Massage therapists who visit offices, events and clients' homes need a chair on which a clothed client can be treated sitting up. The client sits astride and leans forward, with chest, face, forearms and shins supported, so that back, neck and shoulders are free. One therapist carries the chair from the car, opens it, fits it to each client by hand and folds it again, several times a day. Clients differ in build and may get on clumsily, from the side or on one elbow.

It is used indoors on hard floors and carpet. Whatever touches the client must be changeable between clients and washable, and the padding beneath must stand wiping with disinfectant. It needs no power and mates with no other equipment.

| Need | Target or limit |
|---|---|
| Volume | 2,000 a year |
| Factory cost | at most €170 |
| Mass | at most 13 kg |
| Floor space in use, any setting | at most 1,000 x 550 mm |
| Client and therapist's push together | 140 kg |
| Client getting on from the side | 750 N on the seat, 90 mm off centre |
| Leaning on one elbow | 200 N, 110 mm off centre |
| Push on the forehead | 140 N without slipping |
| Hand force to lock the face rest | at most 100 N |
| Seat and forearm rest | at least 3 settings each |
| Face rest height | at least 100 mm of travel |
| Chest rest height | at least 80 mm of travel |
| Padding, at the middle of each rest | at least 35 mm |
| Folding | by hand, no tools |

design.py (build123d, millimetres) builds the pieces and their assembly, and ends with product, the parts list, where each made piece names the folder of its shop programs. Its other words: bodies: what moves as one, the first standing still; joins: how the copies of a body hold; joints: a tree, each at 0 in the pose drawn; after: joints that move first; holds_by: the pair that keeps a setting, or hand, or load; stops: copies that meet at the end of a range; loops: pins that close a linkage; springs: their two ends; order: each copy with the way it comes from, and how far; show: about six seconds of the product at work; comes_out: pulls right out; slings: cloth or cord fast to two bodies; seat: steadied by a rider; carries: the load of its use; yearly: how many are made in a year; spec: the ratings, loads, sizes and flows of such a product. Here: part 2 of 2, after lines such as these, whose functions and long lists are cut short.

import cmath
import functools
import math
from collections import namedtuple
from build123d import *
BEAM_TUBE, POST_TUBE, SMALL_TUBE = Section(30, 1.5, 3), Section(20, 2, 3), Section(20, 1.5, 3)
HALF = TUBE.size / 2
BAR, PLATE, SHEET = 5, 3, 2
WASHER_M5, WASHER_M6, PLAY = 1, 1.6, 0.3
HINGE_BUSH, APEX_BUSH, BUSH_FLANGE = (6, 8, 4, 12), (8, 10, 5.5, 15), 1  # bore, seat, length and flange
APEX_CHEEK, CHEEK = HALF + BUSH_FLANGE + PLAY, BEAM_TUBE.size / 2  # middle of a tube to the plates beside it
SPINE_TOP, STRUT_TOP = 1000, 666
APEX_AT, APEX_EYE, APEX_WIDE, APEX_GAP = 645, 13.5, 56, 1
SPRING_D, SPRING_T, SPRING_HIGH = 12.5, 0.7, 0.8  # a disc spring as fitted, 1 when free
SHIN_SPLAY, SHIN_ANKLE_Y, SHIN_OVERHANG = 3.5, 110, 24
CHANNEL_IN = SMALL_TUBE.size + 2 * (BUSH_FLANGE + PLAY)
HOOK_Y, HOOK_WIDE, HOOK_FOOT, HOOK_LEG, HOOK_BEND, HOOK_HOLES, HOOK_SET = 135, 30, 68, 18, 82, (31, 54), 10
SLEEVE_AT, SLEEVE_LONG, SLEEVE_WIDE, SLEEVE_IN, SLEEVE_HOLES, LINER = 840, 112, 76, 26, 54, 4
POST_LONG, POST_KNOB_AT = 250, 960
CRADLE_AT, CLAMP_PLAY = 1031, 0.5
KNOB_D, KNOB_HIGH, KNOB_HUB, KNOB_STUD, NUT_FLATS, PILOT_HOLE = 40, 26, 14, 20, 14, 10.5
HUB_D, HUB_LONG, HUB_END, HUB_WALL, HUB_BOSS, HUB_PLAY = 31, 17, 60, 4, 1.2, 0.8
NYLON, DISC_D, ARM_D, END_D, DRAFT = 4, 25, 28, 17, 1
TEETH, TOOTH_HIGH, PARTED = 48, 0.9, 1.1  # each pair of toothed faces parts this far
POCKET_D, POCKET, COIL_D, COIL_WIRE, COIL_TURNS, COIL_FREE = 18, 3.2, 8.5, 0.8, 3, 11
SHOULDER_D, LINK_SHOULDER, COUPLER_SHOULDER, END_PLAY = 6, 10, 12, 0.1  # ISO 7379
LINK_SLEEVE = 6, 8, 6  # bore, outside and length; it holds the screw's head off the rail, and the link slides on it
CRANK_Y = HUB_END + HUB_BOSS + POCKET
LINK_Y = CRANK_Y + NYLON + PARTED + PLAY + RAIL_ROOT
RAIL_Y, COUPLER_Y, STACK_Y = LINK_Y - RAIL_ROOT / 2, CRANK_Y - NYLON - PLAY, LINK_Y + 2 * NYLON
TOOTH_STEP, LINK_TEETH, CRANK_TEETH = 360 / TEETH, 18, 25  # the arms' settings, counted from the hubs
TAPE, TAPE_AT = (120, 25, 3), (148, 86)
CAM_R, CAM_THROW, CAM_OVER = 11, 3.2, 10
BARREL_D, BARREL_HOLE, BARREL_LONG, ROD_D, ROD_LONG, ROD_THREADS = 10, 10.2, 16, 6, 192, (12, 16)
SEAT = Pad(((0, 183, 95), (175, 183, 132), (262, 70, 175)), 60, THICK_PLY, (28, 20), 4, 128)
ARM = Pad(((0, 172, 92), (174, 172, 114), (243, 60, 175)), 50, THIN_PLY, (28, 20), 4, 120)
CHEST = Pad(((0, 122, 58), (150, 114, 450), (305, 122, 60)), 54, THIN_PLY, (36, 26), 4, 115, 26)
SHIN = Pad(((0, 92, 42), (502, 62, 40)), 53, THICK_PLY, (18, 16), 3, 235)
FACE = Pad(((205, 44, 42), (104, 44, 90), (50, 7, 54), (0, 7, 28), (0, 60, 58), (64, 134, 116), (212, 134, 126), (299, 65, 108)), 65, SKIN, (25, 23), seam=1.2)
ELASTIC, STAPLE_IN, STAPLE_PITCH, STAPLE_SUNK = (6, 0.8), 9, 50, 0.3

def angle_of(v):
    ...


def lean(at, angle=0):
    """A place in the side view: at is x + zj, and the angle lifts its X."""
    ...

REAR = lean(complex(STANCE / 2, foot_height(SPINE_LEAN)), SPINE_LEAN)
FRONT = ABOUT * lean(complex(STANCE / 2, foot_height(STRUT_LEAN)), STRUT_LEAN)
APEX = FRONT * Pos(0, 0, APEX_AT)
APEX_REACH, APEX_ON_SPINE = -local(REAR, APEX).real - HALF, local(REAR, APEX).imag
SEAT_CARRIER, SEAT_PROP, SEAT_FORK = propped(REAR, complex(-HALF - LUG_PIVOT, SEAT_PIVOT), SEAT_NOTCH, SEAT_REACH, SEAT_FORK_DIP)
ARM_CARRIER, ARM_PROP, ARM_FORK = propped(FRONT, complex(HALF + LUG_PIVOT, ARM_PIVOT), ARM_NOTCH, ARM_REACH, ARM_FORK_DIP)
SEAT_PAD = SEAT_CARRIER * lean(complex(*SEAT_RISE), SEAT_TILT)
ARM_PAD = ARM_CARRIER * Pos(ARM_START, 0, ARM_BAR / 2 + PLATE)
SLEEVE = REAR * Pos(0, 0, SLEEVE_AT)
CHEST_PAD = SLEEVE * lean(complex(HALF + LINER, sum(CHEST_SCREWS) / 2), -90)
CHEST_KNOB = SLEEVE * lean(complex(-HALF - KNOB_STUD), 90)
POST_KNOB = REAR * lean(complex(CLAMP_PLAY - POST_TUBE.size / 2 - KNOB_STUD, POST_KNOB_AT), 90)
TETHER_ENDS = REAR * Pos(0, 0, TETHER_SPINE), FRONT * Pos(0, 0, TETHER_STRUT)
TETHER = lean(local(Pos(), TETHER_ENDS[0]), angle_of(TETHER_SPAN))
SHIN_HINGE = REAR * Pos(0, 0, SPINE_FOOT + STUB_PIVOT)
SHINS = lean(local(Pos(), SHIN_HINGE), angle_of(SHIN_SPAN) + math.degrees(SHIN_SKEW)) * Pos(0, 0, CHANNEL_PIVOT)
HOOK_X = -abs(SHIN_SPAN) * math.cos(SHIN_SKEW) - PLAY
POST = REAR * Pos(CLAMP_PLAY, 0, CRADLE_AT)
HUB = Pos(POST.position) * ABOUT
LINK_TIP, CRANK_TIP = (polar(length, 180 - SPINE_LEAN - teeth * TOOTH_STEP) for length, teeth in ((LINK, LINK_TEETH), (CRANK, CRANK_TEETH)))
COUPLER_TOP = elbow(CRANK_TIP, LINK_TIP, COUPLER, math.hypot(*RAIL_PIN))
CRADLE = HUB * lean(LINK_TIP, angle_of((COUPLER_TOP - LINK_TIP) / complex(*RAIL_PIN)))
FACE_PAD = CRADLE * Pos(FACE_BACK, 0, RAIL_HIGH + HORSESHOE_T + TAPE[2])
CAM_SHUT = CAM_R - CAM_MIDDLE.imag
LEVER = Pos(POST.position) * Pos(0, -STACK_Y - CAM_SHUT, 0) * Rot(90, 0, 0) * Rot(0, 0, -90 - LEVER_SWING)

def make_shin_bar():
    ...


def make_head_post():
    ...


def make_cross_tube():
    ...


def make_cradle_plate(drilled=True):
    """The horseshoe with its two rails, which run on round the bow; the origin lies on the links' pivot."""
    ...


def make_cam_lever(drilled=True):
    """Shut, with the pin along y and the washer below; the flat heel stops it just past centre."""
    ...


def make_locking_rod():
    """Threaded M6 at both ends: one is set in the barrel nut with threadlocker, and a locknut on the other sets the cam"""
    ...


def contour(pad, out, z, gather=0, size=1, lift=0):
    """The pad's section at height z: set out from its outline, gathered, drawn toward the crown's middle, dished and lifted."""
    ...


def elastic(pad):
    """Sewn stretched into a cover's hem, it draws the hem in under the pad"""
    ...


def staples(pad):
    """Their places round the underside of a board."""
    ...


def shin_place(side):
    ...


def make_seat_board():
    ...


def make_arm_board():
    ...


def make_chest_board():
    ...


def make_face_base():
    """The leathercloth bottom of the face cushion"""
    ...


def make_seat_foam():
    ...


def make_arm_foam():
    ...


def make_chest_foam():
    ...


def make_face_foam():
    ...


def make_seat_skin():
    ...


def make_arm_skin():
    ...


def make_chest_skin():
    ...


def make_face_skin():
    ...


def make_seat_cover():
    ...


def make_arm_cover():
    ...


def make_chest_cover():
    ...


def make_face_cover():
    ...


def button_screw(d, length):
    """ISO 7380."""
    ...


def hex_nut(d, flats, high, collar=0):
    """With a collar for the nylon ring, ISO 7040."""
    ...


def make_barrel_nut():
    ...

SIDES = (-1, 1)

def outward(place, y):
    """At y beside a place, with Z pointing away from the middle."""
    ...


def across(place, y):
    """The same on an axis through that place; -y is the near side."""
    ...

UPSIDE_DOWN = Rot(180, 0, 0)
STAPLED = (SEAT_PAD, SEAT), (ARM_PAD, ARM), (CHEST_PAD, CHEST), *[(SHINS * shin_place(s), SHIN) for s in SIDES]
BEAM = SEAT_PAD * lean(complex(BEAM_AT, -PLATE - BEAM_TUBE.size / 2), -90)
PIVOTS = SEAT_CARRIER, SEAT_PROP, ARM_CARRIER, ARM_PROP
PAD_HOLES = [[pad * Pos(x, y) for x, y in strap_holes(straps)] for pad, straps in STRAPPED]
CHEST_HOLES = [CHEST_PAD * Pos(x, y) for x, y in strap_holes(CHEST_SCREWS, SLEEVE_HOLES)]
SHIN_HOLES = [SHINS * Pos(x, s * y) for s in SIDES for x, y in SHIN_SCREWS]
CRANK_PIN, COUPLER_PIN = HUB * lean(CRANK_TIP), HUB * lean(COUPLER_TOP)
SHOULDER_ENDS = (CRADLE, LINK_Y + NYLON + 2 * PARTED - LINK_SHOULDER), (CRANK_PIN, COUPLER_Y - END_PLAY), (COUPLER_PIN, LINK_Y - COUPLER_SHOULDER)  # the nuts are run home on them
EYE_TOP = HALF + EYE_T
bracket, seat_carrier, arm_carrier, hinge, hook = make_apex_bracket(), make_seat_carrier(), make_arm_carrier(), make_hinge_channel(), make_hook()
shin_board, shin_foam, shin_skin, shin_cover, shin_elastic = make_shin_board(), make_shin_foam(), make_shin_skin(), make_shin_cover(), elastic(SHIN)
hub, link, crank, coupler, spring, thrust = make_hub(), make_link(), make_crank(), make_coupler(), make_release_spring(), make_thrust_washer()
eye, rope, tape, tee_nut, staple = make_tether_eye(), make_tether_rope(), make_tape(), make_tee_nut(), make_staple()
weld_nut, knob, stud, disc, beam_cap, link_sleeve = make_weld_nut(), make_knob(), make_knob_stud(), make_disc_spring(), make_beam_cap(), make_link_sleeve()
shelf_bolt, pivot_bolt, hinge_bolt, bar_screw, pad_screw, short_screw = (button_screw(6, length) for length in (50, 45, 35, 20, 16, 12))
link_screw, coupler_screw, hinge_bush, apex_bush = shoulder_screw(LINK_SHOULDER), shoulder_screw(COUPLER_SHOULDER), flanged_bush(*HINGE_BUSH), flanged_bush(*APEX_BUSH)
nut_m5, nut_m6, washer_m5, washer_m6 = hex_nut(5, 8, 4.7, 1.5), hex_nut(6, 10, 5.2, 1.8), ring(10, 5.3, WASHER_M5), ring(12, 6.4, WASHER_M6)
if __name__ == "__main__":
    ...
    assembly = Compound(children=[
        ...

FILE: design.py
        *[at * knob for at in (CHEST_KNOB, POST_KNOB)],  # Knob
        *[at * stud for at in (CHEST_KNOB, POST_KNOB)],  # Knob stud
        *[SHINS * Pos(0, s * SHIN_ANKLE_Y) * hinge for s in SIDES],  # Hinge channel
        *[SHINS * Pos(HOOK_X, s * HOOK_Y) * hook for s in SIDES],  # Hook

        SHINS * Pos(HOOK_X + HOOK_HOLES[1], 0, -2 * PLATE) * make_shin_bar(),  # Shin bar-1
        SEAT_PAD * make_seat_board(),  # Seat board-1
        SEAT_PAD * make_seat_foam(),  # Seat foam-1
        SEAT_PAD * make_seat_skin(),  # Seat skin-1
        SEAT_PAD * make_seat_cover(),  # Seat cover-1
        SEAT_PAD * elastic(SEAT),  # Seat elastic-1
        ARM_PAD * make_arm_board(),  # Arm board-1
        ARM_PAD * make_arm_foam(),  # Arm foam-1
        ARM_PAD * make_arm_skin(),  # Arm skin-1
        ARM_PAD * make_arm_cover(),  # Arm cover-1
        ARM_PAD * elastic(ARM),  # Arm elastic-1
        CHEST_PAD * make_chest_board(),  # Chest board-1
        CHEST_PAD * make_chest_foam(),  # Chest foam-1
        CHEST_PAD * make_chest_skin(),  # Chest skin-1
        CHEST_PAD * make_chest_cover(),  # Chest cover-1
        CHEST_PAD * elastic(CHEST),  # Chest elastic-1
        *[SHINS * at * shin_board for at in (Pos(0, 0, SHIN.board) * UPSIDE_DOWN, Pos())],  # Shin board
        *[SHINS * shin_place(s) * shin_foam for s in SIDES],  # Shin foam
        *[SHINS * shin_place(s) * shin_skin for s in SIDES],  # Shin skin
        *[SHINS * shin_place(s) * shin_cover for s in SIDES],  # Shin cover
        *[SHINS * shin_place(s) * shin_elastic for s in SIDES],  # Shin elastic
        *[place * at * staple for place, pad in STAPLED for at in staples(pad)],  # Staple
        FACE_PAD * make_face_base(),  # Face base-1
        FACE_PAD * make_face_foam(),  # Face foam-1
        FACE_PAD * make_face_skin(),  # Face skin-1
        FACE_PAD * make_face_cover(),  # Face cover-1
        FACE_PAD * elastic(FACE),  # Face elastic-1
        *[FACE_PAD * Pos(TAPE_AT[0], s * TAPE_AT[1]) * tape for s in SIDES],  # Tape
        POST * Pos(0, 0, -POST_TUBE.size / 2 - POST_LONG) * make_head_post(),  # Head post-1
        outward(POST, HUB_END - HUB_WALL) * UPSIDE_DOWN * make_cross_tube(),  # Cross tube-1
        *[outward(POST, s * (HUB_END - HUB_LONG)) * hub for s in SIDES],  # Hub
        *[across(POST, s * (y - 2 * POCKET)) * spring for y in (CRANK_Y, LINK_Y) for s in SIDES],  # Release spring
        *[outward(HUB * lean(0j, angle_of(CRANK_TIP)), -s * CRANK_Y) * crank for s in SIDES],  # Crank
        *[outward(HUB * lean(0j, angle_of(LINK_TIP)), -s * LINK_Y) * link for s in SIDES],  # Link
        *[outward(HUB * lean(CRANK_TIP, angle_of(COUPLER_TOP - CRANK_TIP)), -s * COUPLER_Y) * coupler for s in SIDES],  # Coupler
        CRADLE * make_cradle_plate(),  # Cradle plate-1
        *[across(POST, s * (STACK_Y - NYLON)) * thrust for s in SIDES],  # Thrust washer
        LEVER * make_cam_lever(),  # Cam lever-1
        LEVER * make_barrel_nut(),  # Barrel nut-1
        LEVER * Pos(0, 0, ROD_D / 2) * make_locking_rod(),  # Locking rod-1
        across(APEX, -APEX_CHEEK - PLATE) * button_screw(8, 45),  # Apex bolt-1
        across(APEX, APEX_CHEEK + PLATE) * hex_nut(8, 13, 6.8, 2.4),  # Apex nut-1
        *[across(APEX, s * HALF) * apex_bush for s in SIDES],  # Apex bush
        *[outward(SHIN_HINGE * Pos(0, s * SHIN_ANKLE_Y), side * SMALL_TUBE.size / 2) * hinge_bush for s in SIDES for side in SIDES],  # Hinge bush
        *[across(at, -CHEEK - PLATE) * pivot_bolt for at in PIVOTS[:2]],  # Pivot bolt
        *[across(at, -CHEEK - BAR) * shelf_bolt for at in PIVOTS[2:]],  # Shelf bolt
        *[across(at, CHEEK + thick) * disc for at, thick in ((SEAT_PROP, PLATE), (ARM_PROP, BAR))],  # Disc spring
        *[across(at, CHEEK + y) * nut_m6 for at, y in zip(PIVOTS, (PLATE, PLATE + SPRING_HIGH, BAR, BAR + SPRING_HIGH))],  # Locknut
        *[across(at, EYE_TOP + WASHER_M6) * pivot_bolt for at in TETHER_ENDS],  # Tether bolt
        *[across(at, s * EYE_TOP) * washer_m6 for at in TETHER_ENDS for s in SIDES],  # Washer
        *[across(at, -EYE_TOP - WASHER_M6) * nut_m6 for at in TETHER_ENDS],  # Locknut
        *[across(SHIN_HINGE, s * (SHIN_ANKLE_Y + CHANNEL_IN / 2 + SHEET)) * hinge_bolt for s in SIDES],  # Hinge bolt
        *[across(SHIN_HINGE, s * (SHIN_ANKLE_Y - CHANNEL_IN / 2 - SHEET)) * UPSIDE_DOWN * nut_m6 for s in SIDES],  # Locknut
        across(POST, STACK_Y) * washer_m6,  # Washer-5
        across(POST, STACK_Y + WASHER_M6) * nut_m6,  # Locknut-9
        *[at * Pos(0, 0, pad.board) * tee_nut for pad, holes in zip((SEAT, ARM, CHEST, SHIN), (*PAD_HOLES, CHEST_HOLES, SHIN_HOLES)) for at in holes],  # Tee nut
        *[at * Pos(0, 0, -PLATE) * UPSIDE_DOWN * short_screw for at in PAD_HOLES[1]],  # Short screw
        *[at * Pos(0, 0, -PLATE) * UPSIDE_DOWN * pad_screw for at in PAD_HOLES[0]],  # Pad screw
        *[at * Pos(0, 0, -t) * UPSIDE_DOWN * pad_screw for at, t in zip(SHIN_HOLES, 2 * (SHEET, SHEET, PLATE, 0)) if t],  # Pad screw
        *[at * Pos(0, 0, -LINER - SHEET) * UPSIDE_DOWN * pad_screw for at in CHEST_HOLES],  # Pad screw
        *[at * Pos(0, 0, -2 * PLATE) * UPSIDE_DOWN * bar_screw for at in SHIN_HOLES[3::4]],  # Bar screw

        *[across(CRADLE, s * (LINK_Y + NYLON + 2 * PARTED)) * UPSIDE_DOWN * link_sleeve for s in SIDES],  # Link sleeve
        *[across(at, s * y) * link_screw for at, y in SHOULDER_ENDS[:2] for s in SIDES],  # Link screw
        *[across(at, s * y) * coupler_screw for at, y in SHOULDER_ENDS[2:] for s in SIDES],  # Coupler screw
        *[across(at, s * y) * UPSIDE_DOWN * washer_m5 for at, y in SHOULDER_ENDS for s in SIDES],  # Link washer
        *[across(at, s * (y - WASHER_M5)) * UPSIDE_DOWN * nut_m5 for at, y in SHOULDER_ENDS for s in SIDES],  # Link nut
    ])


def copies(name, first=1, last=None):
    return [f"{name}-{k}" for k in range(first, (last or first) + 1)]


def way(place, x=0, y=0, z=0):
    return list((place * Pos(x, y, z)).position - place.position)


def spot(place):
    return list(place.position)


def put(names, direction=(0, 0, 1), travel=40):
    return {"put": names, "from": list(direction), "travel": travel}


def group(name, *steps):
    return {"group": name, "steps": list(steps)}


def hinge_joint(name, on, moves, place, **more):
    """About NEAR, positive angles lift what lies behind the pivot."""
    return {"name": name, "type": "hinge", "on": on, "moves": moves, "at": spot(place), "axis": NEAR, **more}


def pad_staples(n):
    """Those of the nth board."""
    counts = [len(staples(pad)) for _, pad in STAPLED[:n + 1]]
    return copies("Staple", sum(counts[:-1]) + 1, sum(counts))

def cover_steps(name, k, place):
    hemmed = group(f"{name} slip {k}", {"put": copies(f"{name} cover", k)}, put(copies(f"{name} elastic", k), way(place, z=-1), 10))
    return [hemmed, put([f"@{name} slip {k}"], way(place, z=1), 100)]


def pad_steps(n):
    (name, k), place = PAD_NAMES[n], STAPLED[n][0]
    up = way(place, z=1)
    return [{"put": copies(f"{name} board", k)}, put(copies("Tee nut", 4 * n + 1, 4 * n + 4), up, 15), put(copies(f"{name} foam", k), up, 30),
            put(copies(f"{name} skin", k), up, 100), put(pad_staples(n), way(place, z=-1), 10), *cover_steps(name, k, place)]


def carrier_steps(name, k, frame, pad, prop_place, fork_place, screws, bolts, beam=()):
    """Prop and carriers are welded and the pad is screwed on; then they are bolted to the lug and to each other."""
    i, up, down = 2 * k - 1, way(pad, z=1), way(pad, z=-1)
    return [
        group(f"{name} prop", {"put": copies("Prop", k)}, put(copies("Pivot boss", i + 1), NEAR), put(copies("Fork plate", i), way(fork_place, y=-1)), put(copies("Fork plate", i + 1), way(fork_place, y=1)),
              put(copies("Prop pin", k), NEAR), put(copies("Tube plug", i + 7), way(prop_place, z=-1)), put(copies("Tube plug", i + 8), way(prop_place, z=1))),
        group(f"{name} frame", {"put": copies("Pad strap", i, i + 1)}, *beam, put(copies(f"{name} carrier", 1, 2), down, 90)),
        group(f"{name} pad", *pad_steps(k - 1)),
        group(name, {"put": [f"@{name} frame"]}, put([f"@{name} pad"], up), put(copies(screws, 1, 4), down, 20)),
        put([f"@{name} prop"], way(frame, x=1, z=0.5), 60),
        put([f"@{name}"], way(pad, x=1, z=0.3), 320),
        put(copies(bolts, 1, 2), NEAR, 55), put(copies("Disc spring", k), FAR, 15), put(copies("Locknut", i, i + 1), FAR, 15),
    ]


def shin_steps(k):
    below, out = way(SHINS, z=-1), (NEAR, FAR)[k - 1]
    return [
        put(copies("Hinge bush", 2 * k - 1), NEAR, 10), put(copies("Hinge bush", 2 * k), FAR, 10),
        group(f"shin pad {k}", *pad_steps(k + 2), put([f"Hinge channel-{k}", f"Hook-{k}"], below), put(copies("Pad screw", 3 * k + 2, 3 * k + 4), below, 20)),
        put([f"@shin pad {k}"], way(SHINS, z=1)),
        put(copies("Hinge bolt", k), out, 45),
        put(copies("Locknut", 6 + k), (FAR, NEAR)[k - 1], 15),
    ]


def side_steps(outside=(), inside=()):
    """Pairs of pieces, each given by its near copy, that go on along y: from outside, then from between the sides."""
    return [put([f"{name}-{first + k}"], ways[k], 25) for items, ways in ((outside, (NEAR, FAR)), (inside, (FAR, NEAR))) for name, first in items for k in (0, 1)]


def knob_joint(name, on, place):
    return {"name": name, "type": "screw", "on": on, "moves": name, "at": spot(place), "axis": way(place, z=1), "pitch": 1.25, "range": [0, 4000], "comes_out": True}


def slide_joint(name, on, axis, travel, after):
    return {"name": name, "type": "slide", "on": on, "moves": name, "at": spot(HUB), "axis": axis, "range": [0, travel], "after": after}


NEAR, FAR = [0, -1, 0], [0, 1, 0]
UP_SPINE, UP_STRUT = way(REAR, z=1), way(FRONT, z=1)
STEEL = ["Apex bracket", "Pivot boss", "Hinge stub", "Rack", "Seat beam", "Beam cap", "Fork plate", "Prop pin", "Chest sleeve", "Hinge channel", "Hook", "Shin bar", "Head post", "Cross tube"]
STRONG_STEEL = ["Rear crossbar", "Front crossbar", "Rear leg", "Front leg", "Spine", "Strut", "Pivot lug", "Prop", "Seat carrier", "Arm carrier", "Pad strap", "Joint plate"]
BOARDED = ["Seat", "Arm", "Chest", "Shin"]
COVERED = dict(zip([*BOARDED, "Face"], (SEAT, ARM, CHEST, SHIN, FACE)))
MADE = [  # names, material, finish
    (STEEL, "mild steel S235", "#2a2729 paint"),
    (STRONG_STEEL, "structural steel S355", "#2a2729 paint"),
    (["Locking rod"], "mild steel S235", "zinc steel"),
    (["Hub", "Link", "Crank", "Coupler", "Cradle plate", "Cam lever"], "PA6-GF30", "black plastic"),
    (["Thrust washer", "Chest liner"], "acetal (POM)", "black plastic"),
    (["Release spring"], "stainless steel 304", "stainless steel"),
    ([f"{name} board" for name in BOARDED], "plywood", "plywood"),
    ([f"{name} foam" for name in COVERED], "foam", "black foam"),
    ([*[f"{name} skin" for name in COVERED], "Face base"], "leather", "#e6dfd0 leather"),
    ([f"{name} cover" for name in COVERED], "fabric", "#f3eee4 fabric"),
]
# Bolts through tubes are drawn up snug only, and their locknuts keep the setting
STANDARD = {"Apex bolt": "ISO7380 M8x45", "Apex nut": "ISO7040 M8", "Pivot bolt": "ISO7380 M6x45", "Shelf bolt": "ISO7380 M6x50", "Tether bolt": "ISO7380 M6x45", "Hinge bolt": "ISO7380 M6x35",
            "Short screw": "ISO7380 M6x12", "Pad screw": "ISO7380 M6x16", "Bar screw": "ISO7380 M6x20",  # these three are set with threadlocker
            "Locknut": "ISO7040 M6", "Link nut": "ISO7040 M5", "Washer": "ISO7089 M6", "Link washer": "ISO7089 M5"}
STAR_KNOB, WIRE_TETHER = "star knob 40, M8x20 stud, DIN 6336", "tether of 3 mm 7x7 wire rope, jacketed to 4 mm, with swaged M6 eyes, 5 kN"


def thread(male, d, start, end):
    return {"male": male, "d": d, "pitch": {5: 0.8, 6: 1, 8: 1.25}[d], "from": [0, 0, start], "to": [0, 0, end]}


pieces = {name: {"folder": name.lower().replace(" ", "_"), "material": material, "finish": finish} for names, material, finish in MADE for name in names}
pieces["Locking rod"]["threads"] = [thread(True, ROD_D, 0, -ROD_THREADS[0]), thread(True, ROD_D, -ROD_LONG, ROD_THREADS[1] - ROD_LONG)]
pieces |= {name: {"bought": size, "finish": "zinc steel"} for name, size in STANDARD.items()}
pieces |= {
    "Foot": {"bought": "domed ribbed foot for tube 25 x 25 x 1-2.5", "material": "PVC", "finish": "black plastic", "grams": 8},
    "Tube plug": {"bought": "flat ribbed plug for tube 25 x 25 x 1-2.5", "material": "polyethylene", "finish": "black plastic", "grams": 3},
    **{name: {"bought": "flanged plain bush {} x {} x {}, flange {}, plastic".format(*size), "material": "filled pa6 with solid lubricant", "finish": "dark grey plastic", "grams": grams}
       for name, size, grams in (("Hinge bush", HINGE_BUSH, 0.2), ("Apex bush", APEX_BUSH, 0.4))},
    **{name: {"bought": f"shoulder screw {SHOULDER_D} x {length}, M5, ISO 7379, 12.9", "material": "alloy steel 12.9", "finish": "zinc steel", "grams": 6, "threads": [thread(True, 5, 0, -9.5)]}
       for name, length in (("Link screw", LINK_SHOULDER), ("Coupler screw", COUPLER_SHOULDER))},
    "Link sleeve": {"bought": "sintered bush {} x {} x {}".format(*LINK_SLEEVE), "material": "sintered iron", "finish": "steel", "grams": 0.8},
    "Disc spring": {"bought": "disc spring DIN 2093 A, 12.5 x 6.2 x 0.7, 660 N", "material": "spring steel 51CrV4", "finish": "blackened steel", "grams": 0.5},
    "Staple": {"bought": "staple 80/6, crown 12.8 x leg 6, upholstery", "material": "zinc steel", "finish": "zinc steel", "grams": 0.1},
    **{f"{name} elastic": {"bought": f"knitted elastic {ELASTIC[0]} mm, {round(0.6 * contour(pad, 0, 0).length, -1):.0f} long before it is stretched", "material": "fabric", "finish": "#f3eee4 fabric", "grams": 3}
       for name, pad in COVERED.items()},
    "Tether eye": {"bought": WIRE_TETHER, "material": "mild steel", "finish": "blackened steel", "grams": 8},
    "Tether rope": {"bought": WIRE_TETHER, "material": "steel wire rope", "finish": "#d9d6cf plastic", "grams": 8},
    "Tape": {"bought": "hook-and-loop tape 25 mm, a mated pair: self-adhesive hook, sew-on loop", "material": "fabric", "finish": "black fabric", "grams": 3},
    "Knob": {"bought": STAR_KNOB, "material": "pa6, glass-filled", "finish": "black plastic", "grams": 16.5},
    "Knob stud": {"bought": STAR_KNOB, "material": "zinc steel", "finish": "zinc steel", "grams": 13.6, "threads": [thread(True, 8, 0, -KNOB_STUD)]},
    "Weld nut": {"bought": "hexagon weld nut DIN 929 M8, unplated", "material": "mild steel", "finish": "#2a2729 paint", "grams": 6, "threads": [thread(False, 8, -0.9, 5.6)]},
    "Tee nut": {"bought": "tee nut M6 x 9, four prongs, steel", "material": "mild steel", "finish": "zinc steel", "grams": 3.8, "threads": [thread(False, 6, -7.7, 1.3)]},
    "Barrel nut": {"bought": "barrel nut M6, 10 x 16, thread in the middle", "material": "mild steel", "finish": "blackened steel", "grams": 10, "threads": [thread(False, 6, -BARREL_D / 2, BARREL_D / 2)]},
}

# Each piece, and what is welded to it
WELDS = {
    "Rear crossbar-1": [*copies("Rear leg", 1, 2), "Spine-1", *copies("Hinge stub", 1, 2), *copies("Joint plate", 1, 2)],
    "Front crossbar-1": [*copies("Front leg", 1, 2), "Strut-1"],
    "Spine-1": [*copies("Apex bracket", 1, 2), "Pivot lug-1", *copies("Rack", 1, 2), "Weld nut-2", *copies("Joint plate", 1, 2)],
    "Strut-1": ["Pivot lug-2", *copies("Rack", 3, 4)],
    "Chest sleeve-1": ["Weld nut-1"],
    "Head post-1": ["Cross tube-1"],
    "Seat beam-1": copies("Beam cap", 1, 2),
    **{name: [f"Pivot boss-{k}"] for k, name in enumerate(("Pivot lug-1", "Prop-1", "Pivot lug-2", "Prop-2"), 1)},
    **{name: ["Seat beam-1", *copies("Pad strap", 1, 2)] for name in copies("Seat carrier", 1, 2)},
    **{name: copies("Pad strap", 3, 4) for name in copies("Arm carrier", 1, 2)},
    **{f"Fork plate-{k}": [f"Prop-{(k + 1) // 2}", f"Prop pin-{(k + 1) // 2}"] for k in range(1, 5)},
}
PRESSED = {
    **{name: [f"Foot-{k}"] for k, name in enumerate([*copies("Rear leg", 1, 2), *copies("Front leg", 1, 2)], 1)},
    **{name: copies("Tube plug", k, k + 1) for name, k in (("Rear crossbar-1", 1), ("Front crossbar-1", 3), ("Prop-1", 8), ("Prop-2", 10))},
    **{f"Pivot lug-{k}": [f"Tube plug-{k + 5}"] for k in (1, 2)},
    **{f"Hinge stub-{k}": copies("Hinge bush", 2 * k - 1, 2 * k) for k in (1, 2)},
    "Strut-1": ["Tube plug-5", *copies("Apex bush", 1, 2)],
    "Cross tube-1": copies("Hub", 1, 2),
}
PAD_NAMES = list(zip([*BOARDED, "Shin"], (1, 1, 1, 1, 2)))
PADS = [[*[f"{name} {layer}-{k}" for layer in ("board", "foam", "skin", "cover", "elastic")], *pad_staples(n), *copies("Tee nut", 4 * n + 1, 4 * n + 4)] for n, (name, k) in enumerate(PAD_NAMES)]
CHEST_RANGE = [APEX_ON_SPINE + APEX_WIDE / 2 - SLEEVE_AT + SLEEVE_LONG / 2, POST_KNOB_AT - NUT_FLATS / 2 - SLEEVE_AT - SLEEVE_LONG / 2]
SEAT_LIFTED, SHELF_LIFTED = {"seat": 3.6, "seat prop": -1.2}, {"shelf": 7.4, "shelf prop": -5}  # the pins just clear of their teeth
OPEN = {"lever": 135}
CAM_LIFT = CAM_SHUT - CAM_R - CAM_THROW * math.cos(math.radians(OPEN["lever"] - CAM_OVER))
LINKS_PARTED = {**OPEN, "rod": 2 * PARTED, "near link": 2 * PARTED, "far link": 2 * PARTED}
UNLOCKED = {**LINKS_PARTED, "near crank": PARTED, "far crank": PARTED}

product = {
    "name": "Folding massage chair",
    "yearly": 2000,
    "pieces": pieces,
    "bodies": {
        "rear frame": [],
        "front frame": ["Front crossbar-1", *copies("Front leg", 1, 2), "Strut-1", "Pivot lug-2", "Pivot boss-3", *copies("Rack", 3, 4), *copies("Foot", 3, 4), *copies("Tube plug", 3, 5), "Tube plug-7",
                        *copies("Apex bush", 1, 2), *copies("Tether eye", 3, 4), "Tether bolt-2", *copies("Washer", 3, 4), "Locknut-6"],
        "seat": [*PADS[0], *copies("Seat carrier", 1, 2), "Seat beam-1", *copies("Beam cap", 1, 2), *copies("Pad strap", 1, 2), *copies("Pad screw", 1, 4), *copies("Pivot bolt", 1, 2), *copies("Locknut", 1, 2), "Disc spring-1"],
        "seat prop": ["Prop-1", "Pivot boss-2", *copies("Fork plate", 1, 2), "Prop pin-1", *copies("Tube plug", 8, 9)],
        "shelf": [*PADS[1], *copies("Arm carrier", 1, 2), *copies("Pad strap", 3, 4), *copies("Short screw", 1, 4), *copies("Shelf bolt", 1, 2), *copies("Locknut", 3, 4), "Disc spring-2"],
        "shelf prop": ["Prop-2", "Pivot boss-4", *copies("Fork plate", 3, 4), "Prop pin-2", *copies("Tube plug", 10, 11)],
        "chest pad": [*PADS[2], "Chest sleeve-1", "Chest liner-1", "Weld nut-1", *copies("Pad screw", 11, 14)],
        "chest knob": ["Knob-1", "Knob stud-1"],
        "head knob": ["Knob-2", "Knob stud-2"],
        "shin pads": [*PADS[3], *PADS[4], *copies("Hinge channel", 1, 2), *copies("Hook", 1, 2), "Shin bar-1", *copies("Pad screw", 5, 10), *copies("Bar screw", 1, 2),
                      *copies("Hinge bolt", 1, 2), *copies("Locknut", 7, 8)],
        "post": ["Head post-1", "Cross tube-1", *copies("Hub", 1, 2), *copies("Release spring", 1, 4)],
        "rod": ["Locking rod-1", "Barrel nut-1", "Washer-5", "Locknut-9"],
        "lever": ["Cam lever-1"],
        "link pins": [*copies("Link screw", 1, 2), *copies("Link sleeve", 1, 2), *copies("Link washer", 1, 2), *copies("Link nut", 1, 2)],
        "near link": ["Link-1", "Thrust washer-1"],
        "far link": ["Link-2", "Thrust washer-2"],
        "crank pins": [*copies("Link screw", 3, 4), *copies("Link washer", 3, 4), *copies("Link nut", 3, 4)],
        "near crank": ["Crank-1"],
        "far crank": ["Crank-2"],
        "couplers": [*copies("Coupler", 1, 2), *copies("Coupler screw", 1, 2), *copies("Link washer", 5, 6), *copies("Link nut", 5, 6)],
        "cradle": ["Cradle plate-1", *copies("Tape", 1, 2), "Face base-1", "Face foam-1", "Face skin-1", "Face cover-1", "Face elastic-1"],
    },
    "joins": [
        *[[a, b, "weld"] for a, others in WELDS.items() for b in others],
        *[[b, a, "press"] for a, others in PRESSED.items() for b in others],
        *[[wood, core, "glue"] for wood, core, *_ in PADS],
        *[[f"{name} elastic-{k}", f"{name} cover-{k}", "sew"] for name, k in [*PAD_NAMES, ("Face", 1)]],
        *[[name, "Face base-1", "sew"] for name in ("Face skin-1", *copies("Tape", 1, 2))],
        *[[strip, "Cradle plate-1", "glue"] for strip in copies("Tape", 1, 2)],  # its halves part, and the cushion peels off
    ],
    "joints": [
        # hooks and tethers keep the frame from spreading; only its weight keeps it open
        hinge_joint("fold", "rear frame", "front frame", APEX, range=[0, 49], after={"shins": -42}, lifted=True, holds_by=["Hook-1", "Front crossbar-1"]),
        hinge_joint("shins", "rear frame", "shin pads", SHIN_HINGE, range=[-42, 0], holds_by="hand"),
        hinge_joint("seat", "rear frame", "seat", SEAT_CARRIER, range=[-64, 24], after={"seat prop": 115}, holds_by=["Prop pin-1", "Rack-1"]),
        # a disc spring draws the carriers onto the prop's boss: the friction keeps the prop aimed at its notch when the pad is lifted or bumped
        hinge_joint("seat prop", "seat", "seat prop", SEAT_PROP, range=[-16, 140], after={"seat": 18}, holds_by=["Seat carrier-1", "Pivot boss-2"]),
        hinge_joint("shelf", "front frame", "shelf", ARM_CARRIER, axis=FAR, range=[-65, 38], after={"shelf prop": 92}, holds_by=["Prop pin-2", "Rack-3"]),
        hinge_joint("shelf prop", "shelf", "shelf prop", ARM_PROP, axis=FAR, range=[-20, 92], after={"shelf": 20}, holds_by=["Arm carrier-1", "Pivot boss-4"]),
        {"name": "chest", "type": "slide", "on": "rear frame", "moves": "chest pad", "at": spot(SLEEVE), "axis": UP_SPINE, "range": CHEST_RANGE,
         "after": {"head knob": 360, "head": 60, "chest knob": 360}, "holds_by": ["Knob stud-1", "Spine-1"]},
        knob_joint("chest knob", "chest pad", CHEST_KNOB),
        # the post is set up to 95 above this height, and pulls right out for packing
        {"name": "head", "type": "slide", "on": "rear frame", "moves": "post", "at": spot(POST), "axis": UP_SPINE, "range": [SPINE_TOP + POST_TUBE.size / 2 - CRADLE_AT, POST_LONG - 20], "comes_out": True,
         "after": {"head knob": 360}, "holds_by": ["Knob stud-2", "Head post-1"]},
        knob_joint("head knob", "rear frame", POST_KNOB),
        {"name": "lever", "type": "hinge", "on": "rod", "moves": "lever", "at": spot(LEVER), "axis": way(LEVER, y=-1), "range": [0, OPEN["lever"]], "holds_by": ["Cam lever-1", "Thrust washer-1"]},
        slide_joint("rod", "post", FAR, CAM_LIFT, OPEN),
        slide_joint("near link", "link pins", NEAR, 2 * PARTED, OPEN),
        slide_joint("far link", "link pins", FAR, 2 * PARTED, {**OPEN, "rod": 2 * PARTED}),
        slide_joint("near crank", "crank pins", NEAR, PARTED, LINKS_PARTED),
        slide_joint("far crank", "crank pins", FAR, PARTED, LINKS_PARTED),
        hinge_joint("cradle lift", "post", "link pins", HUB, range=[-55, 80], after=UNLOCKED, holds_by=["Hub-1", "Crank-1"]),
        hinge_joint("cradle tilt", "link pins", "crank pins", HUB, range=[-150, 4], after=UNLOCKED, holds_by=["Link-1", "Crank-1"]),
        hinge_joint("coupler", "crank pins", "couplers", CRANK_PIN),
        hinge_joint("rail", "link pins", "cradle", CRADLE),
    ],
    "stops": [{"joint": "chest", "at": at, "between": ["Chest sleeve-1", other]} for at, other in zip(CHEST_RANGE, ("Apex bracket-1", "Weld nut-2"))],
    "loops": [{"between": ["couplers", "cradle"], "at": spot(COUPLER_PIN), "axis": NEAR}],
    "springs": [{"copy": f"Release spring-{k + 1}", "from": [inner, spot(POST * Pos(0, s * (y - 2 * POCKET)))], "to": [outer, spot(POST * Pos(0, s * y))]}
                for k, (s, y, inner, outer) in enumerate([(-1, CRANK_Y, "post", "near crank"), (1, CRANK_Y, "post", "far crank"), (-1, LINK_Y, "near crank", "near link"), (1, LINK_Y, "far crank", "far link")])],
    "slings": [[name, "rear frame", "front frame"] for name in copies("Tether rope", 1, 2)],
    "order": [
        group("lug 1", {"put": ["Pivot lug-1"]}, put(["Pivot boss-1"], NEAR)),
        {"put": ["Rear crossbar-1"]},
        put(copies("Rear leg", 1, 2), way(REAR, z=-1)),
        put(["Spine-1", *copies("Hinge stub", 1, 2)], UP_SPINE),
        put(["Joint plate-1"], way(REAR, x=-1)), put(["Joint plate-2"], way(REAR, x=1)),
        put(copies("Rack", 1, 2), way(REAR, x=1)),
        put([*copies("Apex bracket", 1, 2), "Weld nut-2"], way(REAR, x=-1)), put(["@lug 1"], way(REAR, x=-1)),
        put(copies("Foot", 1, 2), way(REAR, z=-1)), put(["Tube plug-1"], NEAR), put(["Tube plug-2"], FAR), put(["Tube plug-6"], way(REAR, x=-1)),
        group("lug 2", {"put": ["Pivot lug-2"]}, put(["Pivot boss-3"], NEAR)),
        group("front frame", {"put": ["Front crossbar-1"]}, put(copies("Front leg", 1, 2), way(FRONT, z=-1)), put(["Strut-1"], UP_STRUT), put(copies("Rack", 3, 4), way(FRONT, x=1)), put(["@lug 2"], way(FRONT, x=1)),
              put(copies("Foot", 3, 4), way(FRONT, z=-1)), put(["Tube plug-3"], FAR), put(["Tube plug-4"], NEAR), put(["Tube plug-5"], UP_STRUT), put(["Tube plug-7"], way(FRONT, x=1)),
              *side_steps([("Apex bush", 1)])),
        put(["@front frame"], way(REAR, x=-1), 80),
        put(["Apex bolt-1"], NEAR, 50), put(["Apex nut-1"], FAR, 15),
        put(["Tether eye-1", "Tether eye-3", "Tether rope-1"], way(TETHER, y=-1)), put(["Tether eye-2", "Tether eye-4", "Tether rope-2"], way(TETHER, y=1)),
        put(["Washer-2", "Washer-4"], FAR), put(copies("Tether bolt", 1, 2), FAR, 50), put(["Washer-1", "Washer-3"], NEAR), put(copies("Locknut", 5, 6), NEAR, 15),
        *shin_steps(1), *shin_steps(2),
        put(["Shin bar-1"], way(SHINS, z=-1)), put(copies("Bar screw", 1, 2), way(SHINS, z=-1), 25),
        *carrier_steps("Seat", 1, REAR, SEAT_PAD, SEAT_PROP, SEAT_FORK, "Pad screw", "Pivot bolt",
                       [group("beam", {"put": ["Seat beam-1"]}, *[put([f"Beam cap-{k}"], way(BEAM, z=s), 20) for k, s in enumerate(SIDES, 1)]), put(["@beam"], way(SEAT_PAD, z=-1))]),
        *carrier_steps("Arm", 2, FRONT, ARM_PAD, ARM_PROP, ARM_FORK, "Short screw", "Shelf bolt"),
        group("chest pad", *pad_steps(2), put(["Chest liner-1"], way(REAR, x=-1))),
        group("sleeve", {"put": ["Chest sleeve-1"]}, put(["Weld nut-1"], way(REAR, x=-1))),
        put(["@chest pad"], way(REAR, x=1)), put(["@sleeve"], way(REAR, x=-1)), put(copies("Pad screw", 11, 14), way(REAR, x=-1), 20),
        put(["Knob-1", "Knob stud-1"], way(REAR, x=-1), 25),
        group("cradle", {"put": ["Cradle plate-1"]}, *side_steps(inside=[("Coupler", 1)]), *side_steps([("Coupler screw", 1)], [("Link washer", 5), ("Link nut", 5)])),
        # the rod centres each piece of the lock as it goes on
        group("cam", {"put": ["Cam lever-1"]}, put(["Barrel nut-1"], way(LEVER, y=1), 25), put(["Locking rod-1"], FAR, 25),
              *[put([name], FAR, ROD_LONG) for name in ("Thrust washer-1", "Link-1", "Release spring-3", "Crank-1", "Release spring-1")]),

        group("cushion", {"put": ["Face base-1"]}, put(copies("Tape", 1, 2), way(CRADLE, z=-1)), put(["Face foam-1"], way(CRADLE, z=1)), put(["Face skin-1"], way(CRADLE, z=1), 100), *cover_steps("Face", 1, CRADLE)),
        group("head rest", {"put": ["Head post-1"]}, put(["Cross tube-1"], UP_SPINE), *side_steps([("Hub", 1)]), put(["@cam"], NEAR, 210),
              *[put([name], FAR) for name in ("Release spring-2", "Crank-2", "Release spring-4", "Link-2", "Thrust washer-2", "Washer-5", "Locknut-9")],
              put(["@cradle"], way(CRADLE, x=0.3, z=1), 90), *side_steps([("Link sleeve", 1), ("Link screw", 1), ("Link screw", 3)], [("Link washer", 1), ("Link nut", 1), ("Link washer", 3), ("Link nut", 3)]),
              put(["@cushion"], way(CRADLE, z=1))),
        put(["@head rest"], UP_SPINE, POST_LONG),
        put(["Knob-2", "Knob stud-2"], way(REAR, x=-1), 25),
    ],
    "show": [
        {"move": {"head knob": 360, "chest knob": 360, **OPEN}, "seconds": 0.5},
        {"move": {**UNLOCKED, **SHELF_LIFTED}, "seconds": 0.3},
        {"move": {"head": 70, "chest": 40, "cradle lift": -3 * TOOTH_STEP, "cradle tilt": -4 * TOOTH_STEP, "shelf": -65, "shelf prop": 92}, "seconds": 1.2},
        {"move": {"head": 0, "chest": 0, "cradle lift": 0, "cradle tilt": 0, **SHELF_LIFTED}, "seconds": 1},
        {"move": {**dict.fromkeys(UNLOCKED, 0), **OPEN, "shelf": 0, "shelf prop": 0}, "seconds": 0.2},
        {"move": {"head knob": 0, "chest knob": 0, "lever": 0, **SEAT_LIFTED}, "seconds": 0.5},
        {"move": {"seat": -64, "seat prop": 115}, "seconds": 0.9},
        {"move": {"shins": -42}, "seconds": 0.7},
        {"move": {"fold": 45}, "seconds": 1},
    ],
    # rated for 140 kg, the client and the therapist's push together
    "carries": [{"on": ["Seat cover-1"], "newtons": 850}, {"on": copies("Shin cover", 1, 2), "newtons": 300}, {"on": ["Arm cover-1"], "newtons": 120}, {"on": ["Face cover-1"], "newtons": 100}],

    "spec": {
        "size": [845, 464, 1093],
        "grams": 12900,
        "loads": [{"on": "Seat board-1", "newtons": 1370}, {"on": "Shin board-1", "newtons": 690}, {"on": "Arm board-1", "newtons": 250}, {"on": "Cradle plate-1", "newtons": 160},
                  {"on": "Chest board-1", "newtons": 300, "way": way(REAR, x=-1)}, {"joint": "lever", "newtons": 80},
                  # a client who gets on from the side, and one who leans on one elbow
                  {"on": "Seat board-1", "newtons": 850, "at": spot(SEAT_PAD * Pos(SEAT.middle, 100, SEAT.board))}, {"on": "Arm board-1", "newtons": 250, "at": spot(ARM_PAD * Pos(ARM.middle, 130, ARM.board))}],
    },
}
